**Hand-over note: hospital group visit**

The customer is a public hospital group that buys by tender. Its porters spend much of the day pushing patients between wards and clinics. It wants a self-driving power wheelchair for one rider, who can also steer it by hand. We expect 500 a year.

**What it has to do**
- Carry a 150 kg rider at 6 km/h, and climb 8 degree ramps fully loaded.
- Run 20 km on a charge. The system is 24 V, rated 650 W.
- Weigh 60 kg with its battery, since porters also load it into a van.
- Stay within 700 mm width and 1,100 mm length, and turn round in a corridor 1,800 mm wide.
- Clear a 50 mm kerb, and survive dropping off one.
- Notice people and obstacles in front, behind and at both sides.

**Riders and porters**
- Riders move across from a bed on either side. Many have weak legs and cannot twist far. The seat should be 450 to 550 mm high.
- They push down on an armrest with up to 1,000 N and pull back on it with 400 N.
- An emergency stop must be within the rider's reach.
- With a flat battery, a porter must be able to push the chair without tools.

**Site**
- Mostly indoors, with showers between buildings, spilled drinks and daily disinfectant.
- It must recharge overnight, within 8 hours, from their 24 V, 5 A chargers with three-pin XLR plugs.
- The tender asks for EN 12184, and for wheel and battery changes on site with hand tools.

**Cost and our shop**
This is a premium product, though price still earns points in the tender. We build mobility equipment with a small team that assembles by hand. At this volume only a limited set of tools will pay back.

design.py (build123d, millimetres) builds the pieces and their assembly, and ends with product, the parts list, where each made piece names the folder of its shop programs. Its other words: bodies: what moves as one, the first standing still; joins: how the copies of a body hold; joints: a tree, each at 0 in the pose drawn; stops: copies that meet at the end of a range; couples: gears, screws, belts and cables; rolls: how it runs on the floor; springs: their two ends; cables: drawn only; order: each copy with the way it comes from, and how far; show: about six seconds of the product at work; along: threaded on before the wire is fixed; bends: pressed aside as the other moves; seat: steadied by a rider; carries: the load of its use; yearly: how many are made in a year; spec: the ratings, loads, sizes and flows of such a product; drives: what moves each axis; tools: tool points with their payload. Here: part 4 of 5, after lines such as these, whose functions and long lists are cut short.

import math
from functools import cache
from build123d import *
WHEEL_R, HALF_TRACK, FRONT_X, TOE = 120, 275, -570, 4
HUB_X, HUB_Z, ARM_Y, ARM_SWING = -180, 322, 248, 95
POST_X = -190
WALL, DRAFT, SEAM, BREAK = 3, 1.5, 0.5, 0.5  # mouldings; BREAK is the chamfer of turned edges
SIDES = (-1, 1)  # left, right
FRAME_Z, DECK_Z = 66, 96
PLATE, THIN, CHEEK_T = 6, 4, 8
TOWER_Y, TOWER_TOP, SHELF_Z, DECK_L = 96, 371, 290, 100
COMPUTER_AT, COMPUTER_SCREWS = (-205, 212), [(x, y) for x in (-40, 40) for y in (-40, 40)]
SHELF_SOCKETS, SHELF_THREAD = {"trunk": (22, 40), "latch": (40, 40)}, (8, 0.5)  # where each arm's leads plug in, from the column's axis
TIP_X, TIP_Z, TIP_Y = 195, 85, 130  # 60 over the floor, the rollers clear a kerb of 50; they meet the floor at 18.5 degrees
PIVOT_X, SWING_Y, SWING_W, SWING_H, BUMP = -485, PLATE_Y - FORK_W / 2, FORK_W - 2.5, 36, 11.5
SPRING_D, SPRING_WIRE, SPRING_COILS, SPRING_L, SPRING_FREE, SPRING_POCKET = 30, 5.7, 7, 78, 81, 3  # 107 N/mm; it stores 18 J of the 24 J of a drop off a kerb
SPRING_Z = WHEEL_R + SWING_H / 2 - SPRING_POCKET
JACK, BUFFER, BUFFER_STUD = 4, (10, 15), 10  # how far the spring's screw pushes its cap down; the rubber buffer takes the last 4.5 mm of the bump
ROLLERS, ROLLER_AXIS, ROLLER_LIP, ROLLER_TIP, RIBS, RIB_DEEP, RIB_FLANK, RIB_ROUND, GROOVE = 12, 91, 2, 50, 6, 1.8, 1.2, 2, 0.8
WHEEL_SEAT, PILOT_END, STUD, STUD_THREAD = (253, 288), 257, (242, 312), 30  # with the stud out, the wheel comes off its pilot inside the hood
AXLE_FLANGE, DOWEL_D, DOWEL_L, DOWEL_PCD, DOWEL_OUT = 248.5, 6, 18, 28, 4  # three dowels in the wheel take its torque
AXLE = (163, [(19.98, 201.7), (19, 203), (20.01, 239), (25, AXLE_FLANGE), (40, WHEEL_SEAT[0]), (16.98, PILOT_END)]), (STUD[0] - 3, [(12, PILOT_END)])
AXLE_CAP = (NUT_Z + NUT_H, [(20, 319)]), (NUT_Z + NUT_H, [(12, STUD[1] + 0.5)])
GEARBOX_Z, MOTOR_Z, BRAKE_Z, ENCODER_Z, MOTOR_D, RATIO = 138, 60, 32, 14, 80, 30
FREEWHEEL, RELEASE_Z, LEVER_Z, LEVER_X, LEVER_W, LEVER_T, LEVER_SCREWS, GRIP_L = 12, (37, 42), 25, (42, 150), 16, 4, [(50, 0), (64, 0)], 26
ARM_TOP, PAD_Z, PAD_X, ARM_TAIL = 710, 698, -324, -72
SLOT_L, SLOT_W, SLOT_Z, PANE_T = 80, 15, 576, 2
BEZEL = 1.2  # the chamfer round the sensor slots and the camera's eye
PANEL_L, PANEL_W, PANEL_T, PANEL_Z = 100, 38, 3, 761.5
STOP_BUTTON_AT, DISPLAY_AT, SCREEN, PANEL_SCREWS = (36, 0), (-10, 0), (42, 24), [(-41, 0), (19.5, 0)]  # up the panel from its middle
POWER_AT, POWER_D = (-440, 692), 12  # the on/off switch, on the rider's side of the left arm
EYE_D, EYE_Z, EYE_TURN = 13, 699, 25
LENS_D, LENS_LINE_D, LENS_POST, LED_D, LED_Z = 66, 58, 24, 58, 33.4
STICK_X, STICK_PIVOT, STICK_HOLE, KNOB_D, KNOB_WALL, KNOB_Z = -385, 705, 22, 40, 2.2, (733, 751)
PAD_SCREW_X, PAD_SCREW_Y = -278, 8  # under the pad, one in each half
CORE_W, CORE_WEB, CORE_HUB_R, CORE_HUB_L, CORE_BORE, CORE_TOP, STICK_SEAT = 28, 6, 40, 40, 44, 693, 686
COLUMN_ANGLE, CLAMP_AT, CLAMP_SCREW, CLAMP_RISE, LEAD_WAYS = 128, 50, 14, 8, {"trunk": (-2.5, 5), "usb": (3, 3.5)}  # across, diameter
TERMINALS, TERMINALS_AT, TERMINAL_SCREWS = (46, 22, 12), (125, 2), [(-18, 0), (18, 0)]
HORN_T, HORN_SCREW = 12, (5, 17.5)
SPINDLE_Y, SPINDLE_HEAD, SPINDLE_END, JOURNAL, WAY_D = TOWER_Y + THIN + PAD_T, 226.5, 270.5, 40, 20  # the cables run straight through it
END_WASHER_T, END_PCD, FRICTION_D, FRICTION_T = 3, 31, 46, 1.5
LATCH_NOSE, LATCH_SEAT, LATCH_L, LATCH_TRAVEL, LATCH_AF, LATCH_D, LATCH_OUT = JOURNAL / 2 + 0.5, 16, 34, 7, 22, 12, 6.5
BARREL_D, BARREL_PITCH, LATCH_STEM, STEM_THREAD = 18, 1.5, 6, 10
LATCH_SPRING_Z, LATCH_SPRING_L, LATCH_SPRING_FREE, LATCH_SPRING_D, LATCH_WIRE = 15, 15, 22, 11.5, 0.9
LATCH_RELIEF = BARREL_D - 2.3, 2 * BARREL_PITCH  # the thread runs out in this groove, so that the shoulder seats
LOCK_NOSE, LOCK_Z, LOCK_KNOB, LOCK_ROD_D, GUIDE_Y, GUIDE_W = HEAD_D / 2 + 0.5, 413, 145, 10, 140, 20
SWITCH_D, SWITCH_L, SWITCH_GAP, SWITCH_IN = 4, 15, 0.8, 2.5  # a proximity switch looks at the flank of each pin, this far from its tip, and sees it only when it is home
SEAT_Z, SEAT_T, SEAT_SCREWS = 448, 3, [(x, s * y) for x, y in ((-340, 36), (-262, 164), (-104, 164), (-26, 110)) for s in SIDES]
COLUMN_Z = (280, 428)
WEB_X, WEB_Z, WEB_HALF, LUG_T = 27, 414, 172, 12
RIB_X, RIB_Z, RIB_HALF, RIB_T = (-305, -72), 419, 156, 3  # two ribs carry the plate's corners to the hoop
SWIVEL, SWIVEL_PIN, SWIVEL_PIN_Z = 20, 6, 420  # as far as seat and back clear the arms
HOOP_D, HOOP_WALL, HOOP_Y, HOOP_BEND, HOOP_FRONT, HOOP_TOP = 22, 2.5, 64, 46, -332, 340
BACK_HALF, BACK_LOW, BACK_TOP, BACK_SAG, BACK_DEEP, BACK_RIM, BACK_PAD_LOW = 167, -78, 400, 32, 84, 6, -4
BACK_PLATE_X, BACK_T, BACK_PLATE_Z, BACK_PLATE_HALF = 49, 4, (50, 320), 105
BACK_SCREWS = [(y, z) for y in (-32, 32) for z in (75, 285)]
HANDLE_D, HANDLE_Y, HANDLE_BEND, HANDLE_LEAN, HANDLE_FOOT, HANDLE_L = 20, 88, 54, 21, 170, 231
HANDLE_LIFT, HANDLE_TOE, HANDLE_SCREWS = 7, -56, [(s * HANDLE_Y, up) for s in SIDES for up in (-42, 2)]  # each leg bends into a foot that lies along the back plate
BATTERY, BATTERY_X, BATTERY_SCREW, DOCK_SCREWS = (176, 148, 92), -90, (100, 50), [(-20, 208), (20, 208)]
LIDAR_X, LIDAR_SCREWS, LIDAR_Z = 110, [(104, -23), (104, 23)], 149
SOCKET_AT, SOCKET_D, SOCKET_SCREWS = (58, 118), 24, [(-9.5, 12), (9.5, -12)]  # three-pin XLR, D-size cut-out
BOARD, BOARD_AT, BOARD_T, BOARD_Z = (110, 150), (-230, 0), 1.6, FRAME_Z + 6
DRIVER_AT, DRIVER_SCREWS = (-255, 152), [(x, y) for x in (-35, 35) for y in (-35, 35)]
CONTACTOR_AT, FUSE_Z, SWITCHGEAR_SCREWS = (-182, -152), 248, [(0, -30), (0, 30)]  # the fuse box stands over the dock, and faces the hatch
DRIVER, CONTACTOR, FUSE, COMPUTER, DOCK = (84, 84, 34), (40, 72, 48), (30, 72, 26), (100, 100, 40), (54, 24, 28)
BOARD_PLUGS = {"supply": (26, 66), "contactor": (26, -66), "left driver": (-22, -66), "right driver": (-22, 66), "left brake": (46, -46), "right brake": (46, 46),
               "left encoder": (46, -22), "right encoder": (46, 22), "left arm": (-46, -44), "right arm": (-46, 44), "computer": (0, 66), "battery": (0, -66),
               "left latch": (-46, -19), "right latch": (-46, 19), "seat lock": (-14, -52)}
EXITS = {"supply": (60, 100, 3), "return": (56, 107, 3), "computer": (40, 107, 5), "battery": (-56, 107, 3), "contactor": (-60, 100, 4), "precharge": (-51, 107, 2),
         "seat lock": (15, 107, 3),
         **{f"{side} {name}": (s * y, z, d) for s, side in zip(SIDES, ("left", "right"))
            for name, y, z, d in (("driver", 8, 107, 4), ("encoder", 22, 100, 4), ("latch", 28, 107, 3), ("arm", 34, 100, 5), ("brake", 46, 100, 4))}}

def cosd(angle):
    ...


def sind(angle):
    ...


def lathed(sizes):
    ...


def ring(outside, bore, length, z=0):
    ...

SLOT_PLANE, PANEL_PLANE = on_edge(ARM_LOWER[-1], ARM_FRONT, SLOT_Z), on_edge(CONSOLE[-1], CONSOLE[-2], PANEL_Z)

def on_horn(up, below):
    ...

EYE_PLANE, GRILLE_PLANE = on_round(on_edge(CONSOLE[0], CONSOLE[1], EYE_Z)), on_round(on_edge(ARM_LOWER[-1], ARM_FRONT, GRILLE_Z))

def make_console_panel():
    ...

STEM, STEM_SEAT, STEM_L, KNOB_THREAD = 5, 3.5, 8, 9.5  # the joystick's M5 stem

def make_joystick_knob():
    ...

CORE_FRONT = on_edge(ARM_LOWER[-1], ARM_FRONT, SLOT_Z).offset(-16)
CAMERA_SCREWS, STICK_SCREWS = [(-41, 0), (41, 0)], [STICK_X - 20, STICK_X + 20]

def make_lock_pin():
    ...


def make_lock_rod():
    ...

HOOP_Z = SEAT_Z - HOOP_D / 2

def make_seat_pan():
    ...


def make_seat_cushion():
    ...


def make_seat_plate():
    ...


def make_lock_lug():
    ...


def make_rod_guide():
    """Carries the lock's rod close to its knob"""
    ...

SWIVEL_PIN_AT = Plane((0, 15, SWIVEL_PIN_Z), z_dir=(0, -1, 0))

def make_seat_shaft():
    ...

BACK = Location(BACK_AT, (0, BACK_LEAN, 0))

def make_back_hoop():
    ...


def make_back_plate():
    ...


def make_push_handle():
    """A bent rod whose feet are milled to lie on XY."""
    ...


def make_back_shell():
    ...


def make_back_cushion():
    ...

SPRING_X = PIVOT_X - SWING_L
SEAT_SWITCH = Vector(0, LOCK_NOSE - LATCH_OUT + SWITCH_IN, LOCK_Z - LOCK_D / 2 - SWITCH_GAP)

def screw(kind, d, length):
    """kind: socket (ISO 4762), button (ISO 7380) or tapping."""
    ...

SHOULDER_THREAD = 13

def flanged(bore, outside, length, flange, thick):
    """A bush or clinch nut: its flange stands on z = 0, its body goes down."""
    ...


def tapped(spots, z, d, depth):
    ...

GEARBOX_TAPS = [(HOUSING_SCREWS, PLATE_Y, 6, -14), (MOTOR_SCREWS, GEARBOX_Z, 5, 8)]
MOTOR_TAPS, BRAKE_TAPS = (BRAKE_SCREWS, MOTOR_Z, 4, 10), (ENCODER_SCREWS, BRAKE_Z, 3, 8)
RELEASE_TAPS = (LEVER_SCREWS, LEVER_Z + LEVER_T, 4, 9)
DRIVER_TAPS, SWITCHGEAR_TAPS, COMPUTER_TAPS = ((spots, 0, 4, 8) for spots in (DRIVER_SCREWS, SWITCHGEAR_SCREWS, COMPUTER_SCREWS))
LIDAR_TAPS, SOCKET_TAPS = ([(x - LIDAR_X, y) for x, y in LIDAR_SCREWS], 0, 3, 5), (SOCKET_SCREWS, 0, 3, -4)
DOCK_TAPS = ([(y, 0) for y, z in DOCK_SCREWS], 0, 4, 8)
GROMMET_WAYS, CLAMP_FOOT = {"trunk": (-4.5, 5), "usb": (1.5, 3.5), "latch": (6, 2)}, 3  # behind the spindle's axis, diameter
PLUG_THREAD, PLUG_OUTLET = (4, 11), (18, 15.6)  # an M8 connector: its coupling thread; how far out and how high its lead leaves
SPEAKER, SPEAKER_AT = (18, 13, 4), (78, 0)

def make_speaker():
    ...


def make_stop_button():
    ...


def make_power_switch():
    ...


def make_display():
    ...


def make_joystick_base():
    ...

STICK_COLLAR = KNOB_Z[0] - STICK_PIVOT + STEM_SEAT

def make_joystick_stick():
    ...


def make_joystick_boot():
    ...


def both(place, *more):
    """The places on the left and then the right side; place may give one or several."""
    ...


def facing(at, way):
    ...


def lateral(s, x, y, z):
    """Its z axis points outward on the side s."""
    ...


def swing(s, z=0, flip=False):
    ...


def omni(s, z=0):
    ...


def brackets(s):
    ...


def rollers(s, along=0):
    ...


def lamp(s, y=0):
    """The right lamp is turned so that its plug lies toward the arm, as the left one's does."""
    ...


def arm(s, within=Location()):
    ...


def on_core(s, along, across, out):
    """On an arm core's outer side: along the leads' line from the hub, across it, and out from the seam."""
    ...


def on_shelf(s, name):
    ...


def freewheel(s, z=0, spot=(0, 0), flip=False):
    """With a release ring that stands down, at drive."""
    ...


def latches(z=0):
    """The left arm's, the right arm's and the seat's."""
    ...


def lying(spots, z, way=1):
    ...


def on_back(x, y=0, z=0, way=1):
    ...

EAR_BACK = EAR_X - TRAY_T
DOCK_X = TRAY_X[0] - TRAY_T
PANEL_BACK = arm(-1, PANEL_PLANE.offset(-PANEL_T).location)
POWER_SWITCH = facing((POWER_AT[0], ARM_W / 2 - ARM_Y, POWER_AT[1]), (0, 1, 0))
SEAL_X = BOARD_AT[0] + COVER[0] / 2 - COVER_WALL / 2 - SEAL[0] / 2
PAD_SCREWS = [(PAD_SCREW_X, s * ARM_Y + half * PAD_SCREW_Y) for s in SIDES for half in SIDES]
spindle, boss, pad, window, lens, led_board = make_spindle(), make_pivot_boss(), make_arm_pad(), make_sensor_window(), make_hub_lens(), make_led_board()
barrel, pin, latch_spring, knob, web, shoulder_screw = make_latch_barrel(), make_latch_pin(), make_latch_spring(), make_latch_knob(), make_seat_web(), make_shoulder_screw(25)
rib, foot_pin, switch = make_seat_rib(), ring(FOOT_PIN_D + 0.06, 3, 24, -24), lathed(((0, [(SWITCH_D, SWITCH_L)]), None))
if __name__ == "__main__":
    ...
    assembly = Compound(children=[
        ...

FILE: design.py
        arm(-1) * facing(on_horn(*HORN_SCREW) - (0, 0, HORN_T / 2 + 2.5), (0, 0, -1)) * screw("tapping", 3.5, 25),  # Horn screw-1
        *[p * ring(12, 4.2, 2.5) for p in lying(PAD_SCREWS, CORE_TOP - PAD_SCREW_Y * sind(2))],  # Pad washer
        *[p * screw("button", 4, 12) for p in lying(PAD_SCREWS, PAD_Z - (PAD_SCREW_Y - 3.8) * sind(DRAFT))],  # Pad screw
        *[Location((HUB_X, s * ARM_Y, PAD_Z)) * pad for s in SIDES],  # Arm pad
        *[p * window for p in both(arm, SLOT_PLANE.offset(-PANE_T - BEZEL / 2).location)],  # Sensor window
        *[p * lens for p in both(lamp)],  # Hub lens
        *[p * led_board for p in both(lamp, LED_Z)],  # LED board
        *[lamp(s, LED_Z) * facing((0, way * LENS_POST, 0), (0, 0, -1)) * screw("tapping", 2.2, 6.5) for s in SIDES for way in SIDES],  # LED screw
        arm(-1, EYE_PLANE.location) * lathed(((-12, [(EYE_D - 0.1, -0.5)]), None)),  # Front camera-1
        arm(-1, CORE_FRONT.location * Location(SPEAKER_AT)) * make_speaker(),  # Speaker-1
        PANEL_BACK * make_console_panel(),  # Console panel-1
        *[PANEL_BACK * Location((*spot, PANEL_T)) * screw("button", 4, 10) for spot in PANEL_SCREWS],  # Panel screw
        arm(-1, PANEL_PLANE.location * Location(STOP_BUTTON_AT)) * make_stop_button(),  # Stop button-1
        PANEL_BACK * Location(STOP_BUTTON_AT) * ring(20, 16, 5, -5),  # Button nut-1
        PANEL_BACK * Location(DISPLAY_AT) * make_display(),  # Display-1
        POWER_SWITCH * make_power_switch(),  # Power switch-1
        POWER_SWITCH * ring(15, POWER_D, 2.5, -WALL - 2.5),  # Switch nut-1
        Location((STICK_X, -ARM_Y, STICK_SEAT)) * make_joystick_base(),  # Joystick base-1
        Location((STICK_X, -ARM_Y, STICK_PIVOT)) * make_joystick_stick(),  # Joystick stick-1
        Location((STICK_X, -ARM_Y, ARM_TOP + 0.5)) * make_joystick_boot(),  # Joystick boot-1
        Location((STICK_X, -ARM_Y, KNOB_Z[0])) * make_joystick_knob(),  # Joystick knob-1
        *[Location((x, -ARM_Y, STICK_SEAT + 3)) * screw("socket", 3, 10) for x in STICK_SCREWS],  # Joystick screw
        *[p * barrel for p in latches()],  # Latch barrel
        *[p * pin for p in latches()[:2]],  # Latch pin
        latches()[2] * make_lock_pin(),  # Lock pin-1
        *[p * latch_spring for p in latches(LATCH_SPRING_Z)],  # Latch spring
        *[p * knob for p in latches(LATCH_L)[:2] + latches(LOCK_KNOB)[2:]],  # Latch knob
        latches(LATCH_L)[2] * make_lock_rod(),  # Lock rod-1

        Location((POST_X, 0, 0)) * make_seat_shaft(),  # Seat shaft-1
        Location((POST_X, 0, SEAT_Z + SEAT_T)) * lathed(((-10, [(22.08, 0)]), (-8, [(18, 0)]))),  # Shaft plug-1
        Location((POST_X, 0, COLUMN_Z[1])) * ring(50, 35, 2),  # Thrust washer-1
        Location((POST_X, 0, 0)) * SWIVEL_PIN_AT.location * lathed(((0, [(SWIVEL_PIN + 0.02, 40)]), None)),  # Swivel pin-1
        Location((0, 0, SEAT_Z)) * make_seat_plate(),  # Seat plate-1
        *[Plane.YZ.offset(POST_X + x).location * web for x in (-WEB_X - PLATE, WEB_X)],  # Seat web
        *[Plane.YZ.offset(x).location * rib for x in RIB_X],  # Seat rib
        Location((POST_X, LOCK_NOSE + LATCH_SEAT, 0), (90, 0, 0)) * make_lock_lug(),  # Lock lug-1
        Location((POST_X, GUIDE_Y + PLATE, 0), (90, 0, 0)) * make_rod_guide(),  # Rod guide-1
        Location() * make_back_hoop(),  # Back hoop-1
        *[facing((HOOP_FRONT, s * HOOP_Y, HOOP_Z), (-1, 0, 0)) * flanged(0, HOOP_D - 2 * HOOP_WALL + 0.06, 11, HOOP_D - 0.5, 3) for s in SIDES],  # Tube plug
        on_back(BACK_PLATE_X) * make_back_plate(),  # Back plate-1
        Location() * make_seat_pan(),  # Seat pan-1
        *[p * screw("tapping", 4.2, 16) for p in lying(SEAT_SCREWS, SEAT_Z + SEAT_T)],  # Pan screw
        Location() * make_seat_cushion(),  # Seat cushion-1
        BACK * make_back_shell(),  # Back shell-1
        *[on_back(BACK_PLATE_X, y, z, -1) * screw("tapping", 4.2, 16) for y, z in BACK_SCREWS],  # Back screw
        on_back(BACK_PLATE_X + BACK_T, 0, HANDLE_FOOT) * make_push_handle(),  # Push handle-1
        *[on_back(BACK_PLATE_X, y, HANDLE_FOOT + up, -1) * screw("button", 6, 16) for y, up in HANDLE_SCREWS],  # Handle screw
        BACK * make_back_cushion(),  # Back cushion-1
    ])


# ================================================================ the product
WHITE, BLACK, GREY = "#f2f3f7 plastic", "black paint", "#73757a plastic"
STEEL, ALLOY, SHEET = "mild steel S235", "aluminium 6061-T6", "aluminium 5052-H32"
NAMES = {-1: "left", 1: "right"}


def made(material, finish, *names, **more):
    return {name: {"folder": name.lower().replace(" ", "_").replace("-", "_"), "material": material, "finish": finish, **more} for name in names}


def bought(what, *names, **more):
    return {name: {"bought": what, **more} for name in names}


def copies(name, *numbers):
    return [f"{name}-{n}" for n in (range(1, numbers[0] + 1) if len(numbers) == 1 else range(numbers[0], numbers[1] + 1))]


def of(s, *names):
    """The copies on the side s; (name, n) where a side has n of them."""
    pairs = [name if isinstance(name, tuple) else (name, 1) for name in names]
    return [f"{name}-{(s > 0) * count + k + 1}" for name, count in pairs for k in range(count)]


def one(s, name):
    return of(s, name)[0]


def thread(male, d, pitch, start, end):
    return {"male": male, "d": d, "pitch": pitch, "from": [0, 0, start], "to": [0, 0, end]}


def put(what, way=None, travel=60, **more):
    return {"put": [what] if isinstance(what, str) else what, **({"from": list(way), "travel": travel} if way else {}), **more}


def group(name, steps):
    return {"group": name, "steps": steps}


def way(place, direction):
    return [round(v, 4) for v in (place * Location(direction)).position - place.position]


MOTOR = "brushless motor 80 mm, 24 V 250 W, 0.9 N m at 2700 rpm and 18 A, 2.1 N m peak, 4400 rpm idle, with Hall sensors"
GEARBOX = f"planetary gearbox 80 mm, {RATIO}:1, 60 N m, hollow keyed output"
BRAKE, ENCODER = "spring-applied brake 24 V 10 W 2 N m with detented release ring and its microswitch", "encoder 5 V, 128 lines, 10 mm bore"
JOYSTICK = "Hall-effect joystick 5 V, two axes, spring centred, with boot"
ELECTRIC = {"finish": "black plastic", "material": "ABS"}
SHELF_SOCKET = {"grams": 5, "material": "brass", "finish": "nickel", "threads": [thread(True, *SHELF_THREAD, -7, 0), thread(True, 8, 1, *PLUG_THREAD[::-1])]}
SHELF_PLUG = {"grams": 6, "threads": [thread(False, 8, 1, PLUG_THREAD[0], PLUG_THREAD[1] + 0.5)], **ELECTRIC}
PIECES = {
    **made(STEEL, BLACK, "Cross tube", "Rail", "Light tube", "Tail tube", "Motor plate", "Outer cheek", "Inner cheek", "Spring bridge", "Tower deck", "Spindle pad",
           "Shell stay", "Sill lug", "Tower brace", "Lock lug", "Rod guide", "Seat shaft"),
    **made("structural steel S355", BLACK, "Tower side", "Seat column", "Anti-tip arm", "Seat plate", "Seat web", "Seat rib", "Back hoop", "Back plate"),
    **made("alloy steel 42CrMo4", "zinc steel", "Drive axle", "Stub axle", "Spindle", "Latch barrel"),
    **made("free-cutting steel 11SMnPb30", "zinc steel", "Pivot sleeve", "Lock rod"),
    **made("stainless steel 420", "stainless steel", "Latch pin", "Lock pin"),
    **made(STEEL, "zinc steel", "Clamp ring", "End washer"),
    **made("structural steel S355", "zinc steel", "Freewheel lever"),
    **made("alloy steel 42CrMo4", "blackened steel", "Roller bracket"),
    **made("spring steel", "blackened steel", "Front spring", "Latch spring"),
    **made(ALLOY, "aluminium", "Swing arm", "Axle housing", "Inner spacer", "Outer spacer", "Hub spacer", "Spring cap", "Latch knob"),
    **made(ALLOY, "#55575c anodised aluminium", "Axle cap"),
    **made(ALLOY, "black anodised aluminium", "Omni hub"),
    **made(ALLOY, "#f2f3f7 paint", "Push handle"),
    **made("aluminium A356", "#17181a paint", "Rear rim"),  # the sand castings are heat treated to T6 before machining
    **made("aluminium A356", "aluminium", "Arm core", "Console core"),
    **made("aluminium A380", "aluminium", "Roller core"),
    **made(SHEET, "aluminium", "Battery tray", "Belly pan"),
    **made(SHEET, "#9c9da6 paint", "Footplate"),
    **made(SHEET, "black anodised aluminium", "Console panel"),
    **made("PC-ABS", WHITE, "Body shell", "Battery hatch", "Left fender", "Right fender", "Left outer cover", "Left inner cover", "Right outer cover", "Right inner cover", "Seat pan", "Back shell"),
    **made("ABS", WHITE, "Pivot boss"),
    **made("ABS", "#4a4c50 plastic", "Joystick knob"),
    **made("PP", "#1d1e20 plastic", "Wheel cap"),
    **made("PC", "#14f0f0 plastic", "Hub lens"),
    **made("acrylic", "black plastic", "Sensor window"),  # the black grade that passes the depth cameras' infrared
    **made("ABS V0", "black plastic", "Board cover"),
    **made("foam", "black rubber", "Cover gasket", "Cable seal"),  # closed-cell, self-adhesive
    **made("acetal (POM)", "black plastic", "Anti-tip roller", "Friction washer"),
    **made("rubber NR", "black rubber", "Roller tread"),
    **made("rubber EPDM", "#a9aab2 rubber", "Foot mat"),
    **made("foam", GREY, "Seat cushion", "Back cushion", "Arm pad"),  # self-skinning polyurethane
    **made("FR4", "green plastic", "Control board", "LED board"),
    **bought(GEARBOX, "Gearbox", material="steel", finish="blackened steel", grams=1450, threads=[t for taps in GEARBOX_TAPS for t in tapped(*taps)]),
    **bought(GEARBOX, "Planet carrier", material="steel", finish="steel", grams=250),
    **bought(GEARBOX, "Sun gear", material="steel", finish="steel", grams=25),
    **bought(MOTOR, "Motor stator", material="steel", finish="#2a5a8c paint", grams=1250, threads=tapped(*MOTOR_TAPS)),
    **bought(MOTOR, "Motor rotor", material="steel", finish="steel", grams=520),
    **bought(BRAKE, "Brake", material="steel", finish="zinc steel", grams=480, threads=tapped(*BRAKE_TAPS)),
    **bought(BRAKE, "Brake disc", material="steel", finish="steel", grams=40),
    **bought(BRAKE, "Left release ring", "Right release ring", material="steel", finish="zinc steel", threads=tapped(*RELEASE_TAPS)),
    **bought("dipped vinyl grip for a flat lever 16 x 4", "Lever grip", material="rubber", finish="red rubber"),
    **bought(ENCODER, "Encoder", grams=22, **ELECTRIC),
    **bought(ENCODER, "Encoder disc", grams=6, material="aluminium", finish="aluminium"),
    **bought(JOYSTICK, "Joystick base", grams=30, **ELECTRIC),
    **bought(JOYSTICK, "Joystick stick", grams=8, material="steel", finish="steel", threads=[thread(True, STEM, 0.8, STICK_COLLAR + STEM_L, STICK_COLLAR)]),
    **bought(JOYSTICK, "Joystick boot", grams=3, material="rubber", finish="black rubber"),
    **bought("solid polyurethane tyre 240 x 48", "Tyre", material="rubber", finish="black rubber", grams=720),  # drawn as stretched into the well, from a bore of 144
    **bought("lithium-ion battery pack 24 V 25 Ah, 40 A continuous, 70 A peak, with protection board and thermistor", "Battery", grams=3400, **ELECTRIC),
    **bought("floating battery blade connector 100 A with two guide pins and a 7.5 A charge fuse", "Battery dock", grams=35, threads=tapped(*DOCK_TAPS), **ELECTRIC),
    **bought("brushless motor driver 24 V, 20 A rated, 45 A peak, CAN, IP65", "Motor driver", grams=260, material="aluminium", finish="black anodised aluminium", threads=tapped(*DRIVER_TAPS)),
    **bought("sealed contactor 24 V 80 A, coil 4 W", "Contactor", grams=190, threads=tapped(*SWITCHGEAR_TAPS), **ELECTRIC),
    **bought("sealed fuse box with a 70 A main fuse and a 5 A branch fuse", "Main fuse", grams=55, threads=tapped(*SWITCHGEAR_TAPS), **ELECTRIC),
    **bought("fanless navigation computer 12 V 15 W with radio", "Computer", grams=480, material="aluminium", finish="black anodised aluminium", threads=tapped(*COMPUTER_TAPS)),
    **bought("2D lidar 5 V 1 W, 12 m", "Lidar", grams=47, threads=tapped(*LIDAR_TAPS), **ELECTRIC),
    **bought("XLR charge socket, three pins, 24 V 5 A", "Charge socket", grams=25, threads=tapped(*SOCKET_TAPS), **ELECTRIC),
    **bought("depth camera module 5 V 1.5 W, USB", "Depth camera", grams=18, **ELECTRIC),
    **bought("camera module 5 V, 13 mm barrel", "Front camera", grams=5, **ELECTRIC),
    **bought("speaker 18 x 13, 8 ohm 1 W, self-adhesive", "Speaker", grams=2, **ELECTRIC),
    **bought("touch display module 1.9 inch, 5 V, with CAN, analogue and camera inputs and audio output", "Display", grams=14, **ELECTRIC),
    **bought("emergency stop button 16 mm, two normally closed contacts, 24 V 3 A", "Stop button", grams=16, material="ABS", finish="red plastic", threads=[thread(True, 16, 1, -1, -12)]),
    **bought("ring nut M16 x 1", "Button nut", threads=[thread(False, 16, 1, 0, -5)], **ELECTRIC),
    **bought("latching on/off push switch 12 mm, 36 V 2 A, IP65", "Power switch", grams=6, material="stainless steel", finish="stainless steel", threads=[thread(True, POWER_D, 0.75, -1, -10)]),
    **bought("ring nut M12 x 0.75", "Switch nut", material="brass", finish="zinc steel", threads=[thread(False, POWER_D, 0.75, -WALL, -WALL - 2.5)]),
    **bought("inductive proximity switch 4 mm, 12 V NPN, 1.5 mm range", "Arm switch", "Seat switch", grams=2, material="stainless steel", finish="stainless steel"),
    **bought("BEARING 6004", "Axle bearing outer", "Axle bearing inner"),
    **bought("BEARING 6003", "Hub bearing outer", "Hub bearing inner"),
    **bought("shaft seal 25 x 37 x 7, NBR", "Shaft seal", material="rubber NBR", finish="black rubber", grams=7),
    **bought("circlip DIN 471 20 x 1.2", "Circlip", material="spring steel", finish="blackened steel", flexible=True),
    **bought("circlip DIN 472 42 x 1.75", "Bore circlip", material="spring steel", finish="blackened steel", flexible=True),
    **bought("key DIN 6885 A 6 x 6 x 32", "Gearbox key", material="steel", finish="steel"),
    **bought("hardened dowel pin ISO 8734 6 x 18", "Wheel dowel", material="bearing steel 100Cr6", finish="steel"),
    **bought("stud DIN 939 M12 x 55, class 10.9, with a hexagon socket", "Wheel stud", material="alloy steel 42CrMo4", finish="blackened steel",
             threads=[thread(True, 12, 1.75, STUD[0], PILOT_END), thread(True, 12, 1.75, STUD[1], STUD[1] - STUD_THREAD)]),
    **bought("spring pin ISO 8752 5 x 24", "Bracket pin", material="spring steel", finish="blackened steel"),
    **bought("PTFE-lined flanged bush 10 x 12 x 9", "Roller bush", material="steel", finish="bronze"),
    **bought("rubber buffer 10 x 15 with M4 stud", "Bump buffer", material="rubber NR", finish="black rubber", threads=[thread(True, 4, 0.7, BUFFER_STUD, 0)]),
    **bought("flanged bush 14 x 16 x 12", "Swing bush", material="bronze", finish="bronze"),
    **bought("plain bush 40 x 44 x 10", "Arm bush", material="bronze", finish="bronze"),
    **bought("plain bush 35 x 39 x 25", "Column bush", material="bronze", finish="bronze"),
    **bought("thrust washer 35 x 50 x 2", "Thrust washer", material="bronze", finish="bronze"),
    **bought("wave spring washer 40.4 x 46, free height 2.5, 300 N", "Wave spring", material="spring steel", finish="blackened steel", flexible=True),
    **bought("self-adhesive rubber washer 4.2 x 12 x 2.5", "Pad washer", material="rubber EPDM", finish="black rubber"),
    **bought("self-adhesive rubber washer 4.2 x 12 x 4", "Fender washer", material="rubber EPDM", finish="black rubber"),
    **bought("self-adhesive nylon washer 4.3 x 9 x 1.8", "Fender shim", material="PA6", finish="black plastic"),
    **bought("self-adhesive nylon washer 4.3 x 9 x 2.7", "Fender spacer", material="PA6", finish="black plastic"),
    **bought("split strain-relief grommet for three leads in a 26 mm hole", "Grommet", material="rubber EPDM", finish="black rubber"),
    **bought("split snap bush for a 19 mm hole", "Lead bush", material="PA6", finish="black plastic"),
    **bought("screw-down cable clamp for two leads", "Cable clamp", material="PA6", finish="black plastic"),
    **bought("spring-clamp terminal block, 8 poles, 6 A, with fixing flanges", "Terminal block", grams=9, material="PA6", finish="grey plastic"),
    **bought("panel socket M8, 8 poles, 1.5 A", "Trunk socket", **SHELF_SOCKET), **bought("panel socket M8, 3 poles", "Switch socket", **SHELF_SOCKET),
    **bought("moulded angle plug M8, 8 poles, 1.5 A", "Trunk plug", **SHELF_PLUG), **bought("moulded angle plug M8, 3 poles", "Switch plug", **SHELF_PLUG),
    **bought("pipe grommet for a 64 mm pipe in a 68 mm hole", "Column seal", material="rubber EPDM", finish="black rubber"),
    **bought("ribbed flush plug for a 22 mm bore", "Shaft plug", material="LDPE", finish="black plastic"),
    **bought("self-adhesive cord grip 8 mm", "Cord grip", material="PA6", finish="black plastic"),
    **bought("ribbed tube plug 22 mm", "Tube plug", material="LDPE", finish="black plastic"),
    **bought("rivet nut M6, knurled, flush head", "Rivet nut", material="steel", finish="zinc steel", threads=[thread(False, 6, 1, 0, -13)]),
    **bought("shoulder screw ISO 7379 10 x 20, M8", "Anti-tip screw", material="steel", finish="blackened steel", threads=[thread(True, 8, 1.25, 0, -SHOULDER_THREAD)]),
    **bought("shoulder screw ISO 7379 10 x 25, M8", "Roller screw", material="steel", finish="blackened steel", threads=[thread(True, 8, 1.25, 0, -SHOULDER_THREAD)]),
    **bought("knurled thumb screw DIN 464 M5 x 10", "Thumb screw", material="steel", finish="zinc steel", threads=[thread(True, 5, 0.8, 0, -10)]),
    **bought("hardened dowel pin ISO 8734 8 x 32", "Stop pin", material="bearing steel 100Cr6", finish="steel"),
    **bought("hardened dowel pin ISO 8734 6 x 40", "Swivel pin", material="bearing steel 100Cr6", finish="steel"),
    **bought("CLINCH M5", "Clinch nut"), **bought("STANDOFF M3x8", "Standoff"), **bought("ISO4032 M8", "Anti-tip nut"),
    **bought("ISO7040 M12", "Wheel nut", finish="blackened steel"), **bought("ISO7089 M12", "Wheel washer", finish="blackened steel"), **bought("ISO7089 M10", "Hub washer"),
    **bought("ISO4762 M3x8", "Encoder screw"), **bought("ISO4762 M3x10", "Camera screw", "Joystick screw"), **bought("ISO4762 M4x35", "Brake screw"), **bought("ISO4762 M5x16", "Motor screw"),
    **bought("ISO4762 M6x16", "Spindle screw"), **bought("ISO4762 M6x25", "Housing screw", "Bracket screw"), **bought("ISO4762 M8x50", "Pivot bolt"),
    **bought("ISO7380 M3x6", "Lidar screw", "Socket screw", "Board screw"), **bought("ISO7380 M3x8", "Terminal screw"), **bought("ISO7380 M4x8", "Dock screw", "Fuse screw", "Unit screw", "Deck screw"),
    **bought("ISO7380 M4x10", "Computer screw", "Clamp screw", "Panel screw"), **bought("ISO7380 M4x12", "Pad screw", "Lever screw", "Fender screw"), **bought("ISO7380 M5x8", "Hatch screw"),
    **bought("ISO7380 M6x12", "Tray screw", "Belly screw", "Footplate screw"), **bought("ISO7380 M6x16", "Handle screw"), **bought("ISO4762 M8x16", "Spring screw"), **bought("ISO7380 M10x16", "Hub screw"),
    **bought("ISO10642 M4x10", "End screw"), **bought("TAPPING 3.5x13", "Board cover screw"), **bought("TAPPING 3.5x25", "Horn screw"),
    **bought("TAPPING 2.2x6.5", "LED screw"), **bought("TAPPING 3.5x19", "Cover screw"), **bought("TAPPING 4.2x16", "Stay screw", "Back screw", "Fender boss screw", "Pan screw"),
}
BARREL_SEAT = [{"male": False, "d": BARREL_D, "pitch": BARREL_PITCH, "from": [LATCH_NOSE + LATCH_SEAT, 0, 0], "to": [LATCH_NOSE, 0, 0]}]
STEM_SOCKET, STEM_END = thread(False, LATCH_STEM, 1, 0, STEM_THREAD + 1.5), thread(True, LATCH_STEM, 1, LATCH_L + STEM_THREAD, LATCH_L)
for name, planned in {"Latch pin": [STEM_END], "Lock pin": [STEM_END], "Latch knob": [STEM_SOCKET], "Latch barrel": [thread(True, BARREL_D, BARREL_PITCH, 0, LATCH_SEAT - LATCH_RELIEF[1])],
                      "Drive axle": [thread(False, 12, 1.75, PILOT_END, AXLE[1][0])], "Axle cap": [thread(False, 12, 1.75, AXLE_CAP[1][0], AXLE_CAP[1][1][0][1])],
                      "Lock rod": [STEM_SOCKET, thread(True, LATCH_STEM, 1, LOCK_KNOB - LATCH_L + STEM_THREAD, LOCK_KNOB - LATCH_L + 1.5)],
                      "Lock lug": [{"male": False, "d": BARREL_D, "pitch": BARREL_PITCH, "from": [0, LOCK_Z, 0], "to": [0, LOCK_Z, LUG_T]}],
                      "Arm core": BARREL_SEAT, "Console core": BARREL_SEAT}.items():
    PIECES[name]["threads"] = planned

# Threads without a locking nut, in wheels, pivots, drives, latches and on rubber washers, take medium threadlocker; stub axles and dowels are pressed in with retaining compound.
# The wheel nuts are tightened to 80 N m.
X, Y, Z = Vector(1, 0, 0), Vector(0, 1, 0), Vector(0, 0, 1)
BODIES, JOINS, JOINTS, STOPS, COUPLES, DRIVES, SPRINGS = {"frame": []}, [], [], [], [], [], []
FRAME_STEPS, CHASSIS_STEPS, WHEEL_STEPS, ARM_STEPS = [put(copies("Cross tube", 3))], [], [], []
THROUGH_HATCH = [[120, 0, 0], [0, 0, -70], [260, 0, 0]]


def joined(how, *pairs):
    JOINS.extend([a, b, how] for firsts, seconds in pairs for a in ([firsts] if isinstance(firsts, str) else firsts) for b in ([seconds] if isinstance(seconds, str) else seconds))


def hinge(name, on, moves, place, **more):
    JOINTS.append({"name": name, "type": "hinge", "on": on, "moves": moves, "at": list(place.position), "axis": way(place, Z), **more})


def latch(k, name, on, pin, handle):
    """A sprung index pin in its barrel; gives the steps that build it."""
    barrel, spring, place = f"Latch barrel-{k + 1}", f"Latch spring-{k + 1}", latches()[k]
    BODIES[name], out = [pin, *handle], way(place, Z)
    BODIES[on] += [barrel, spring]
    JOINTS.append({"name": name, "type": "slide", "on": on, "moves": name, "at": list(place.position), "axis": out, "range": [0, LATCH_TRAVEL]})
    STOPS.extend([{"joint": name, "at": 0, "between": [handle[0], barrel]}, {"joint": name, "at": LATCH_TRAVEL, "between": [pin, barrel]}])
    SPRINGS.append({"copy": spring, "from": [name, list(latches(LATCH_SPRING_Z)[k].position)], "to": [on, list(latches(LATCH_SPRING_Z + LATCH_SPRING_L)[k].position)]})
    return group(name, [put(barrel), put(spring, -Vector(out)), put(pin, -Vector(out))])


# ---- frame: MIG welded in a jig, then powder coated
for s in SIDES:
    FRAME_STEPS += [put(one(s, "Rail"), Y * s), put(of(s, "Motor plate", "Outer cheek"), Z, 150)]
FRAME_STEPS += [put(copies("Light tube", 3), Z, 150), group("tail", [put("Tail tube-1"), *(put(one(s, "Anti-tip arm"), Y * s, 100) for s in SIDES)]), put("@tail", X),
                put(copies("Inner cheek", 2), Z), put(copies("Spring bridge", 2), Z), put(copies("Shell stay", 4), Z, 90), put(copies("Sill lug", 2), Z),
                group("tower", [put("Seat column-1"), put("Tower deck-2", -Z, 110), put("Tower deck-1", -Z), *(put(one(s, n), Y * s) for n in ("Tower side", "Spindle pad") for s in SIDES)]),
                put("@tower", Z), put("Tower brace-1", Z - X), put(copies("Rivet nut", 8), Z), put(copies("Rivet nut", 9, 14), -Z), put("Column bush-1", -Z), put("Column bush-2", Z, 80),
                put("Seat switch-1", path=[[0, 0, -65], [200, 0, 0]]), put(copies("Trunk socket", 2) + copies("Switch socket", 2), path=[[0, 0, 15], [200, 0, 0]])]
joined("weld", (copies("Rail", 2), copies("Cross tube", 3)), (copies("Tower side", 2), copies("Cross tube", 2, 3) + copies("Tower deck", 2)), ("Seat column-1", copies("Tower deck", 2)),
       (copies("Light tube", 2), copies("Outer cheek", 2) + copies("Inner cheek", 2)), (["Light tube-3", "Tail tube-1"], copies("Motor plate", 2)), ("Tail tube-1", copies("Anti-tip arm", 2)),
       ("Tower brace-1", [*copies("Tower side", 2), "Cross tube-2"]))
joined("crimp", *((copies("Rivet nut", 2 * k + 1, 2 * k + 2), tube) for k, tube in enumerate([*copies("Light tube", 3), "Tail tube-1"])),
       (copies("Rivet nut", 9, 11), "Cross tube-2"), (copies("Rivet nut", 12, 14), "Cross tube-3"))
joined("press", (copies("Column bush", 2), "Seat column-1"), (copies("Clinch nut", 3), "Battery tray-1"), (copies("Standoff", 6), "Belly pan-1"))
joined("glue", ("Seat switch-1", "Seat column-1"), ("Foot mat-1", "Footplate-1"), (["Cover gasket-1", "Cable seal-1"], "Belly pan-1"))
joined("press", ("Column seal-1", "Seat column-1"))

for s in SIDES:
    side, out = NAMES[s], Y * s
    joined("weld", (one(s, "Rail"), of(s, "Motor plate", "Outer cheek", "Sill lug")), (one(s, "Spring bridge"), of(s, "Outer cheek", "Inner cheek")), (one(s, "Shell stay"), one(s, "Motor plate")),
           (f"Shell stay-{3 + (s > 0)}", one(s, "Inner cheek")), (one(s, "Spindle pad"), one(s, "Tower side")))
    joined("glue", (of(s, ("Fender washer", 2), "Fender shim", "Fender spacer"), one(s, "Inner cheek")), (one(s, "Cord grip"), "Cross tube-3"))
    joined("press", (one(s, "Grommet"), one(s, "Spindle pad")), (one(s, "Lead bush"), one(s, "End washer")))
    CHASSIS_STEPS += [put(one(s, "Cord grip"), path=[[0, 0, 30], [360, 0, 0]])]

    # ---- rear drive: motor, 30:1 gearbox, keyed axle, wheel
    wheel, motor, outers, inners = f"{side} drive wheel", f"{side} motor", of(s, ("Axle bearing outer", 2)), of(s, ("Axle bearing inner", 2))
    BODIES[wheel] = of(s, "Drive axle", "Planet carrier", "Inner spacer", "Circlip", "Gearbox key", ("Wheel dowel", 3), "Wheel stud", "Rear rim", "Tyre", "Wheel washer", "Wheel nut", "Axle cap") + inners
    BODIES[motor] = of(s, "Motor rotor", "Sun gear", "Brake disc", "Encoder disc")
    hinge(wheel, "frame", wheel, facing((0, s * HALF_TRACK, WHEEL_R), -Y))
    hinge(motor, "frame", motor, facing((0, s * MOTOR_Z, WHEEL_R), -Y))
    COUPLES.append({"follows": motor, "drive": wheel, "ratio": RATIO, "between": of(s, "Sun gear", "Planet carrier"), "unit": True})
    DRIVES.append({"joint": wheel, "by": of(s, "Motor stator", "Motor rotor"), "rated": 24, "peak": 55, "speed": 800, "brake": True})
    joined("press", (one(s, "Axle housing"), [*outers, one(s, "Shaft seal")]), (one(s, "Drive axle"), [*inners, one(s, "Gearbox key")]), (one(s, "Rear rim"), of(s, ("Wheel dowel", 3))))
    joined("glue", (one(s, "Motor rotor"), of(s, "Sun gear", "Brake disc", "Encoder disc")), (one(s, "Tyre"), one(s, "Rear rim")))  # the tyre with polyurethane adhesive, on the bare well
    joined("snap", (one(s, "Circlip"), one(s, "Drive axle")), (one(s, "Bore circlip"), one(s, "Axle housing")))

    lever, release = f"{side} freewheel", f"{side.title()} release ring-1"
    BODIES[lever] = [release, *of(s, "Freewheel lever", ("Lever screw", 2), "Lever grip")]
    hinge(lever, "frame", lever, facing((0, s * sum(RELEASE_Z) / 2, WHEEL_R), -Y), range=[0, FREEWHEEL], holds_by=[release, one(s, "Brake")])
    STOPS += [{"joint": lever, "at": at, "between": [release, one(s, "Brake")]} for at in (0, FREEWHEEL)]
    joined("press", (one(s, "Lever grip"), one(s, "Freewheel lever")))
    CHASSIS_STEPS += [
        group(f"{side} gearmotor", [put(of(s, "Motor stator", "Motor rotor")), put(of(s, "Gearbox", "Planet carrier", "Sun gear"), out), put(of(s, ("Motor screw", 4)), -out, 25),
                                    put([*of(s, "Brake", "Brake disc"), release], -out), put(of(s, ("Brake screw", 3)), -out), put(of(s, "Encoder", "Encoder disc"), -out), put(of(s, ("Encoder screw", 2)), -out),
                                    put(one(s, "Freewheel lever"), -out), put(of(s, ("Lever screw", 2)), -out), put(one(s, "Lever grip"), way(freewheel(s), X))]),
        put(f"@{side} gearmotor", -Z, 120),
        group(f"{side} axle", [put(one(s, "Axle housing")), put(one(s, "Shaft seal"), -out), put([outers[1], inners[1]], -out), put(of(s, "Inner spacer", "Outer spacer"), -out), put([outers[0], inners[0]], -out),
                               put(one(s, "Bore circlip"), -out), put(one(s, "Drive axle"), out, 100), put(one(s, "Circlip"), -out), put(one(s, "Gearbox key"), X, 20)]),
        put(f"@{side} axle", out, 70), put(of(s, ("Housing screw", 4)), out)]
    # The wheel rises into the finished hood and slips onto its pilot; it is changed the same way.
    WHEEL_STEPS += [group(f"{side} rear wheel", [put(one(s, "Rear rim")), put(of(s, ("Wheel dowel", 3)), -out), put(one(s, "Tyre"), out)]),
                    put(f"@{side} rear wheel", path=[[0, s * (PILOT_END - WHEEL_SEAT[0] + DOWEL_OUT + 0.5), 0], [0, 0, -2 * WHEEL_R]]), *(put(n, out, 80) for n in of(s, "Wheel stud", "Wheel washer", "Wheel nut", "Axle cap"))]

    BODIES[f"{side} anti-tip roller"] = of(s, "Anti-tip roller")
    hinge(f"{side} anti-tip roller", "frame", f"{side} anti-tip roller", lateral(s, TIP_X, TIP_Y + PLATE + 10, TIP_Z))
    CHASSIS_STEPS += [put(one(s, "Anti-tip roller"), out), put(one(s, "Anti-tip screw"), out), put(one(s, "Anti-tip nut"), -out, 30)]

    # ---- front corner: sprung swing arm, omni wheel, twelve rollers
    lever, wheel, axis = f"{side} swing arm", f"{side} omni wheel", Vector(way(omni(s), Z))
    outers, inners, bushes = of(s, ("Hub bearing outer", 2)), of(s, ("Hub bearing inner", 2)), of(s, ("Swing bush", 2))
    BODIES[lever] = of(s, "Swing arm", "Stub axle", "Hub spacer", "Hub washer", "Hub screw") + bushes + inners
    BODIES[wheel] = of(s, "Omni hub", "Clamp ring", "Wheel cap", ("Roller bracket", ROLLERS), ("Roller screw", ROLLERS), ("Bracket screw", ROLLERS), ("Bracket pin", 2 * ROLLERS)) + outers
    hinge(lever, "frame", lever, facing(swing(s).position, Y), range=[0, BUMP])
    hinge(wheel, lever, wheel, facing(omni(s).position, axis * -s))
    STOPS += [{"joint": lever, "at": at, "between": of(s, "Stub axle", "Outer cheek")} for at in (0, BUMP)]
    SPRINGS.append({"copy": one(s, "Front spring"), "from": ["frame", [SPRING_X, s * SWING_Y, SPRING_Z + SPRING_L]], "to": [lever, [SPRING_X, s * SWING_Y, SPRING_Z]]})
    joined("press", (one(s, "Swing arm"), [*bushes, one(s, "Stub axle")]), (one(s, "Omni hub"), outers), (one(s, "Stub axle"), inners))
    joined("snap", (one(s, "Wheel cap"), one(s, "Omni hub")))
    liners, foot_pins = of(s, ("Roller bush", 2 * ROLLERS)), of(s, ("Bracket pin", 2 * ROLLERS))
    units = list(zip(*(of(s, (name, ROLLERS)) for name in ("Roller bracket", "Roller core", "Roller tread", "Roller screw")), liners[:ROLLERS], liners[ROLLERS:]))
    feet, steps = [Vector(way(place, (cosd(13), -sind(13), 0))) for place in brackets(s)], [put(one(s, "Omni hub"))]
    for k, (bracket, core, tread, pin, *ends) in enumerate(units):
        name, along = f"{side} roller {k + 1}", way(rollers(s)[k], Z)
        BODIES[name] = [core, tread, *ends]
        hinge(name, wheel, name, rollers(s, 32)[k])
        joined("overmould", (tread, core))
        joined("press", (core, ends), ([bracket, one(s, "Omni hub")], foot_pins[2 * k:2 * k + 2]))
        steps.append(group(name, [put(core), put(tread, along), put(ends[0], -Vector(along)), put(ends[1], along), put(bracket, -Vector(along)), put(pin, along)]))
        if k < ROLLERS - 1:
            steps.append(put(f"@{name}", axis, 70, turn={"at": list(omni(s).position), "axis": list(axis), "angle": 5}))
        else:  # the loose ring is spread for the last roller, and closed again
            steps.append(put(f"@{name}", axis, 70, aside={copy: list((feet[j] - feet[k]) * 16) for j in range(k) for copy in units[j]}))
    CHASSIS_STEPS += [  # the arm slides in with its spring free; the spring's screw then preloads it
        group(lever, [put(one(s, "Swing arm")), put(bushes[0], -out), put(bushes[1], out), put(one(s, "Stub axle"), axis), put(one(s, "Front spring"), Z),
                      group(f"{side} spring cap", [put(one(s, "Spring cap")), put(one(s, "Bump buffer"), -Z)]), put(f"@{side} spring cap", Z)]),
        put(f"@{lever}", -X, 190), put(one(s, "Pivot sleeve"), out), put(one(s, "Pivot bolt"), out), put(one(s, "Spring screw"), Z),
        group(wheel, [*steps, put(one(s, "Clamp ring"), axis), put(foot_pins, axis), put(of(s, ("Bracket screw", ROLLERS)), axis),
                      put([outers[0], inners[0]], -axis), put(one(s, "Hub spacer"), axis), put([outers[1], inners[1]], axis)]),
        put(f"@{wheel}", axis), *(put(n, axis) for n in of(s, "Hub washer", "Hub screw", "Wheel cap"))]

    # ---- arm: swings back by hand once its latch is pulled; its weight lays it on a stop at either end, and the friction washers only damp it
    limb, bushes, inner, outer = f"{side} arm", of(s, ("Arm bush", 2)), f"{side.title()} inner cover-1", f"{side.title()} outer cover-1"
    front, console = way(arm(s), SLOT_PLANE.z_dir), way(arm(s), PANEL_PLANE.z_dir)
    core, washers, bolts = "Console core-1" if s < 0 else "Arm core-1", of(s, ("Friction washer", 2)), of(s, ("Spindle screw", 4))
    BODIES[limb] = [core, inner, outer, *bushes, *of(s, ("Stop pin", 2), "Depth camera", ("Camera screw", 2), ("Cover screw", 2), ("Pad washer", 2), ("Pad screw", 2),
                                                    "Cable clamp", "Clamp screw", "Terminal block", ("Terminal screw", 2), "Arm pad", "Sensor window", "Hub lens", "LED board", ("LED screw", 2))]
    hinge(limb, "frame", limb, facing((HUB_X, s * ARM_Y, HUB_Z), Y), range=[0, ARM_SWING], after={f"{side} latch": LATCH_TRAVEL}, holds_by=of(s, "Latch pin", "Spindle"))
    STOPS += [{"joint": limb, "at": at, "between": [of(s, ("Stop pin", 2))[0], one(s, "Spindle")]} for at in (0, ARM_SWING)]
    joined("press", (core, bushes + of(s, ("Stop pin", 2))))
    joined("glue", (of(s, ("Pad washer", 2)), core), (one(s, "Arm switch"), one(s, "Spindle")))
    # Pad, window and lens sit on double-sided tape, and peel off for service
    joined("glue", (of(s, "Arm pad", "Sensor window"), [inner, outer]), (one(s, "Hub lens"), outer))
    steps = [put(core), put(bushes[0], -out), put(bushes[1], out), put(of(s, ("Stop pin", 2)), -out), put(one(s, "Depth camera"), front), put(of(s, ("Camera screw", 2)), front),
             put(of(s, "Terminal block", "Cable clamp"), out), put(of(s, ("Terminal screw", 2), "Clamp screw"), out)]
    closing = [put(of(s, ("Pad washer", 2)), Z), put("@switch cover" if s < 0 else inner, -out), put(outer, out), put(of(s, ("Cover screw", 2)), -out), put(of(s, ("Pad screw", 2)), Z),
               put(one(s, "Sensor window"), front), put(one(s, "Arm pad"), Z)]
    if s < 0:
        BODIES[limb] += ["Joystick base-1", "Joystick boot-1", *copies("Joystick screw", 2), "Front camera-1", "Speaker-1", "Console panel-1", *copies("Panel screw", 2), "Horn screw-1",
                         "Stop button-1", "Button nut-1", "Display-1", "Power switch-1", "Switch nut-1"]
        joined("glue", ("Front camera-1", outer), ("Speaker-1", core), ("Console panel-1", "Display-1"))
        steps += [put(["Joystick base-1", "Joystick stick-1", "Joystick boot-1"], Z), put(copies("Joystick screw", 2), Z), put("Speaker-1", front),
                  group("switch cover", [put(inner), put("Power switch-1", -out), put("Switch nut-1", out, 20)])]
        closing += [put("Horn screw-1", -out), put("Front camera-1", way(arm(s), EYE_PLANE.z_dir)),
                    group("console", [put("Console panel-1"), put("Stop button-1", console), put(["Button nut-1", "Display-1"], -Vector(console))]),
                    put("@console", console, 30), put(copies("Panel screw", 2), console, 30), put("Joystick knob-1", Z)]
    ARM_STEPS += [put(one(s, "Spindle"), out, 120), *(put(pair, path=[[0, s * 60, 0], [x, 0, 0]]) for pair, x in ((bolts[:2], -30), (bolts[2:], 30))),
                  put(one(s, "Pivot boss"), out, 180), put(washers[0], out), group(limb, steps + closing), put(f"@{limb}", out, 90),
                  *(put(n, out) for n in (washers[1], *of(s, "Wave spring", "End washer"), of(s, ("End screw", 3)), *of(s, "Arm switch", "Lead bush"))),
                  # The arm's leads are fed in through the spindle; they are gripped and plugged in through the hatch.
                  put(one(s, "Grommet"), path=[[0, -s * 45, 0], *THROUGH_HATCH]), *(put(n, path=[[0, 0, 10], *THROUGH_HATCH]) for n in of(s, "Trunk plug", "Switch plug")),
                  group(f"{side} lamp", [put(one(s, "Hub lens")), put(one(s, "LED board"), -out), put(of(s, ("LED screw", 2)), -out)]), put(f"@{side} lamp", out),
                  latch(s > 0, f"{side} latch", limb, one(s, "Latch pin"), [one(s, "Latch knob")]), put(f"@{side} latch", X, 45), put(one(s, "Latch knob"), X)]

BODIES["joystick"] = ["Joystick stick-1", "Joystick knob-1"]
# The stick tilts on a gimbal and does not twist
JOINTS.append({"name": "joystick", "type": "ball", "on": "left arm", "moves": "joystick", "at": [STICK_X, -ARM_Y, STICK_PIVOT], "axis": [0, 0, 1], "range": [-20, 20], "holds_by": "hand"})

# ---- seat: only with its lock pulled does it swivel, or lift out of the column for transport
BODIES["seat"] = ["Seat shaft-1", "Shaft plug-1", "Thrust washer-1", "Swivel pin-1", "Seat plate-1", *copies("Seat web", 2), *copies("Seat rib", 2), "Lock lug-1", "Rod guide-1",
                  "Back hoop-1", *copies("Tube plug", 2), "Back plate-1", "Seat pan-1", *copies("Pan screw", 8), "Seat cushion-1",
                  "Back shell-1", *copies("Back screw", 4), "Push handle-1", *copies("Handle screw", 4), "Back cushion-1"]
hinge("seat", "frame", "seat", Location((POST_X, 0, sum(COLUMN_Z) / 2)), range=[-SWIVEL, SWIVEL], holds_by=["Lock pin-1", "Seat column-1"], after={"seat lock": LATCH_TRAVEL})
joined("weld", ("Seat plate-1", ["Seat shaft-1", "Back hoop-1", "Rod guide-1", *copies("Seat web", 2)]), (copies("Seat web", 2), ["Back hoop-1", "Lock lug-1", "Seat shaft-1"]), ("Back plate-1", "Back hoop-1"),
       (copies("Seat rib", 2), ["Seat plate-1", "Back hoop-1"]))
STOPS += [{"joint": "seat", "at": s * SWIVEL, "between": ["Swivel pin-1", "Seat column-1"]} for s in SIDES]
joined("press", (["Swivel pin-1", "Shaft plug-1"], "Seat shaft-1"), (copies("Tube plug", 2), "Back hoop-1"))
joined("rests", ("Seat cushion-1", "Seat plate-1"))
joined("glue", ("Thrust washer-1", "Seat shaft-1"))
joined("glue", ("Back cushion-1", "Back plate-1"))  # by self-adhesive hook-and-loop tape
BEHIND = Vector(way(BACK, X))
SEAT_STEPS = [put("Seat shaft-1"), put(copies("Seat web", 2), -Z), put("Lock lug-1", Y), put("Back hoop-1", Z), put(copies("Seat rib", 2), -Z), put("Seat plate-1", Z, 30), put("Back plate-1", -BEHIND),
              put("Thrust washer-1", -Z, 160), put("Rod guide-1", -Z), put("Swivel pin-1", -Y), put("Shaft plug-1", Z), put(copies("Tube plug", 2), -X),
              latch(2, "seat lock", "seat", "Lock pin-1", ["Lock rod-1", "Latch knob-3"]), put("@seat lock", Y),
              put("Seat pan-1", -Z, 200), put(copies("Pan screw", 8), Z), put("Lock rod-1", Y, 160), put("Latch knob-3", Y),
              # The handle's feet are hooked through the shell's slots before the shell goes on.
              group("back", [put("Back shell-1"), put("Push handle-1", way(on_back(0), (0, cosd(55), sind(55))), 220,
                                                      turn={"at": list(on_back(BACK_DEEP - 4, 0, HANDLE_FOOT + 68).position), "axis": list(Y), "angle": 45})]),
              put("@back", BEHIND, 90), put(copies("Back screw", 4) + copies("Handle screw", 4), -BEHIND), put("Back cushion-1", -BEHIND), put("Seat cushion-1", Z - X * 0.2)]

ORDER = [
    *FRAME_STEPS, *CHASSIS_STEPS,
    put("Computer-1", path=[[0, 0, 20], [170, 0, 0]]), put(copies("Computer screw", 4), Y),
    group("tray", [put("Battery tray-1"), put(copies("Clinch nut", 2), -X, 15), put("Clinch nut-3", -Z, 15), put("Lidar-1", -Z), put(copies("Lidar screw", 2), Z), put("Charge socket-1", -X, 30),
                   put(copies("Socket screw", 2), X), put(["Battery dock-1", "Main fuse-1"], X), put(copies("Dock screw", 2) + copies("Fuse screw", 2), -X)]),
    put("@tray", Z, 120), put(copies("Tray screw", 4), Z),
    group("electronics", [put("Belly pan-1"), put(copies("Standoff", 6), -Z), put("Control board-1", Z), put(copies("Board screw", 6), Z), put([*copies("Motor driver", 2), "Contactor-1"], Z),
                          put(copies("Unit screw", 10), -Z), put("Cover gasket-1", Z), put("Cable seal-1", Z), put("Board cover-1", Z), put(copies("Board cover screw", 4), -Z)]),
    put("@electronics", -Z), put(copies("Belly screw", 6), -Z),
    put("Body shell-1", Z, 400), put(copies("Deck screw", 4), Z), put(copies("Stay screw", 2), -Z), put("Column seal-1", Z), *WHEEL_STEPS,
    *(put(of(s, ("Fender washer", 2), "Fender shim", "Fender spacer"), -Y * s, 10) for s in SIDES), put(["Left fender-1", "Right fender-1"], Z, 200),
    *(put(of(s, ("Fender screw", 4))[:2], -Y * s) for s in SIDES), put(copies("Fender boss screw", 4), -Z, 150),
    put("Footplate-1", Z, 250), put("Foot mat-1", Z), put(copies("Footplate screw", 4), Z), *(put(of(s, ("Fender screw", 4))[2:], -Y * s) for s in SIDES),
    *ARM_STEPS, group("seat", SEAT_STEPS), put("@seat", Z, 200, aside={pin: [0, LATCH_TRAVEL, 0] for pin in BODIES["seat lock"]}),
    put("Battery-1", X, 260), put("Thumb screw-1", path=[[0, 0, 12], [80, 0, 0]]), put("Battery hatch-1", X, 80), put(copies("Hatch screw", 2), X)]


# ---- harness
def lead(d, colour, *corners, leaves=None, body="frame"):
    """A cable along straight runs with round bends; from the corner numbered leaves on, it moves with body."""
    corners = [Vector(c) for c in corners]
    ways, through = [(b - a).normalized() for a, b in zip(corners, corners[1:])], []
    runs = [0, *(3.3 * d * math.tan(math.radians(a.get_angle(b) / 2)) for a, b in zip(ways, ways[1:])), 0]
    shares = [0.97 * (b - a).length / (first + second or 1) for a, b, first, second in zip(corners, corners[1:], runs, runs[1:])]
    for k, corner in enumerate(corners):
        on = "frame" if leaves is None or k < leaves else body
        if k in (0, len(ways)):
            through.append((on, corner, ways[k - (k > 0)]))
            continue
        run = runs[k] * min(1, shares[k - 1], shares[k])
        through += [(on, corner - ways[k - 1] * run, ways[k - 1]), (on, corner + ways[k] * run, ways[k])]
    return {"d": d, "finish": f"{colour} rubber", "through": [[on, [round(v, 1) for v in at], [round(v, 3) for v in along]] for on, at, along in through]}


def from_plug(name, passes=None):
    """Up from a plug of the control board, and out through the foam block."""
    (x, y, _), (exit_y, z, _) = Vector(BOARD_AT) + Vector(BOARD_PLUGS[name]), EXITS[passes or name]
    return [(x, y, BOARD_Z + BOARD_T), (x, y, z), *[(SEAL_X - 14, exit_y, z)] * (y != exit_y)]


def outside(name, x):
    return x, *EXITS[name][:2]


def down_to(x, y, z, height):
    """The last two corners of a lead that comes down on a terminal."""
    return (x, y, height), (x, y, z)


def from_dock(s, x, z, y=52):
    """Out of the dock's side, and forward past the tray's flange."""
    return (x, s * DOCK[0] / 2, z), (x, s * y, z), (DOCK_X - 24, s * y, z)


def in_hub(s, r, angle, y):
    return HUB_X + r * cosd(angle), s * y, HUB_Z + r * sind(angle)


def along_core(s, *spots):
    return [on_core(s, *spot).position for spot in spots]


def into_pivot(s, name):
    return [(HUB_X + GROMMET_WAYS[name][0], s * y, HUB_Z) for y in (TOWER_Y - 6, SPINDLE_Y + 12)]


def through_pivot(s, name):
    """Along the spindle's bore, over the end washer and into the clamp; the lead twists between grommet and bend as the arm swings."""
    across, over, held = LEAD_WAYS[name][0], SPINDLE_END + END_WASHER_T + 4 - ARM_Y, CORE_W / 2 + CLAMP_RISE
    return into_pivot(s, name) + along_core(s, (-5, across, -10), (-5, across, over), (26, across, over), (CLAMP_AT - 7, across, held), (CLAMP_AT + 8, across, held))


def at_terminals(end, across):
    """A lead's entry in the lower (-1) or upper (1) side of the terminal block."""
    return [(TERMINALS_AT[0] + end * (TERMINALS[0] / 2 + run), TERMINALS_AT[1] + across, CORE_WEB / 2 + 9) for run in (-10, 2)]


def from_shelf(s, name):
    return [(on_shelf(s, name) * Location((PLUG_OUTLET[0] + run, 0, PLUG_OUTLET[1]))).position for run in (0, 5)]


def to_shelf(s, name, x):
    """Up behind the tower, and into a socket from below."""
    under = (on_shelf(s, name) * Location((0, 0, -7))).position
    return (x, under.Y, 180), (x, under.Y, under.Z - 50), (under.X, under.Y, under.Z - 20), under


def on_plane(s, plane, *spots):
    return [arm(s, plane.location * Location(spot)).position for spot in spots]


CONTACTOR_TOP, DRIVER_TOP, (GEAR_X, GEAR_Y) = FRAME_Z + CONTACTOR[2], FRAME_Z + DRIVER[2], CONTACTOR_AT
DOCK_Z, FUSE_X = DOCK_SCREWS[0][1], DOCK_X + FUSE[2] / 2
DRIVER_SIDE, PORT_Y, PORT_X = DRIVER_AT[1] - DRIVER[1] / 2, TOWER_Y - COMPUTER[2] / 2, COMPUTER_AT[0] + COMPUTER[0] / 2
# Rails
#   24 V, 64 A at most: battery (24 V 25 Ah, 100 A dock) - 70 A main fuse - contactor - both motor drivers (20 A rated, 45 A peak; each draws 30 A at most), in 10 mm2 silicone wire.
#   24 V, 4 A: 5 A branch fuse in the fuse box - 1 mm2 lead - 10 A plug - control board. There a MOSFET, worked by the on/off switch, cuts off everything but the charge port.
#   24 V, 1 A: control board (1.5 A fuse) - stop button's closed contact - the contactor's coil and both brakes, so the button cuts the drives and lets the brakes close.
#   Precharge, 1.3 A at first: the same stop loop - a diode, a MOSFET and 22 ohm on the control board - a lead with a 2 A link - the contactor's load stud. The board reads that stud: it closes
#     the contactor only within 2 V of the battery (about 50 A), and refuses to drive if the stud stays live with the contactor off.
#   12 V, 2 A: buck converter on the control board - computer, latch and seat switches, hub lamps. The controller shuts it off in standby; a touch on the display wakes it.
#   5 V, 1.5 A: buck converter on the control board - controller, CAN, encoders, display, joystick, front camera. USB 5 V from the computer - lidar, depth cameras.
# Drivers and inputs
#   Each motor (18 A, 42 A peak): its driver, by the motor cable with phases and Hall lines; drivers take their speed over CAN from the control board.
#   Each brake (0.4 A) and the contactor's coil (0.2 A): a MOSFET with a freewheel diode on the control board, by its own lead.
#   Each release ring's microswitch: an input of the control board, by the brake's lead; the chair does not drive with a lever lifted.
#   Each encoder: two inputs of the control board, by its own lead. Lidar: the computer, by USB. Depth cameras: the computer, by one USB lead each.
#   Arm switches and seat switch: three inputs of the control board, by their own leads; the chair drives only with both latch pins home and the seat locked straight ahead.
#   Hub lamp, stop button, on/off switch and console: the terminal block on that arm's core, which the trunk joins to a socket on the tower's shelf, and so to the control board.
#     Trunk and USB lead are clamped to the core, twist in the spindle's bore, and are gripped at its inner end; they pass it with their plugs on.
#   Joystick, front camera and speaker: the display module, which shows the camera's view and reports the joystick over CAN.
#   Charge socket: the battery's charge port on the dock, through its 7.5 A fuse; its third pin stops the drives.
POWER_LEAD = 6.4
CABLES = [
    lead(POWER_LEAD, "red", (FUSE_X, 0, DOCK_Z + DOCK[1] / 2), (FUSE_X, 0, FUSE_Z - FUSE[0] / 2)),
    lead(POWER_LEAD, "red", (FUSE_X, -FUSE[1] / 2, FUSE_Z), (FUSE_X, GEAR_Y + 26, FUSE_Z), *down_to(GEAR_X - 8, GEAR_Y + 22, CONTACTOR_TOP, 165)),
    lead(POWER_LEAD, "red", *down_to(GEAR_X + 8, GEAR_Y - 22, CONTACTOR_TOP, 146)[::-1], *down_to(DRIVER_AT[0], -176, DRIVER_TOP, 146)),
    lead(POWER_LEAD, "red", *down_to(GEAR_X - 8, GEAR_Y - 22, CONTACTOR_TOP, 137)[::-1], (-234, -130, 133), (-234, 120, 133), *down_to(DRIVER_AT[0], 176, DRIVER_TOP, 133)),
    lead(3, "red", *from_plug("supply"), outside("supply", -142), (-142, 60, 140), (-130, 62, FUSE_Z - 20), (FUSE_X, 62, FUSE_Z), (FUSE_X, FUSE[1] / 2, FUSE_Z)),
    lead(3, "black", *from_plug("supply", "return"), outside("return", -134), (-134, 56, 150), *from_dock(1, DOCK_X + 6, DOCK_Z + 8, 46)[::-1]),
    lead(3, "grey", *from_plug("battery"), outside("battery", -134), (-134, -56, 150), *from_dock(-1, DOCK_X + 6, DOCK_Z + 8, 46)[::-1]),
    lead(4, "black", *from_plug("contactor"), outside("contactor", -140), (-140, -60, 127), (GEAR_X + 2, -78, 127), *down_to(GEAR_X + 10, GEAR_Y + 12, CONTACTOR_TOP, 129)),
    lead(2, "red", *from_plug("contactor", "precharge"), outside("precharge", -146), (-146, -51, 122), (GEAR_X - 4, -74, 122), (GEAR_X, GEAR_Y + 30, 122), *down_to(GEAR_X, GEAR_Y - 22, CONTACTOR_TOP, 122)),
    lead(3, "black", *from_plug("seat lock"), outside("seat lock", -128), (-128, 15, 335), (POST_X, SEAT_SWITCH.Y, 345), (POST_X, SEAT_SWITCH.Y, SEAT_SWITCH.Z - SWITCH_L)),
    lead(5, "black", *from_plug("computer"), outside("computer", -138), (-138, 40, 140), *down_to(-172, PORT_Y, COMPUTER_AT[1] - COMPUTER[1] / 2, 140)),
    lead(3.5, "black", (PORT_X, PORT_Y, 172), (-130, PORT_Y, 172), (-112, -4, 146), (44, -4, 140), (LIDAR_X - 14, -68, 140), (LIDAR_X - 3, -48, 163), (LIDAR_X - 3, -19, 163)),
    lead(5, "black", (EAR_BACK - 22, *SOCKET_AT), (78, *SOCKET_AT), (62, 54, 139), (40, 5, 141), (-112, 5, 146), (-134, 50, 170), (-128, 66, DOCK_Z), (BATTERY_X - 7, 66, DOCK_Z), (BATTERY_X - 7, DOCK[0] / 2, DOCK_Z))]
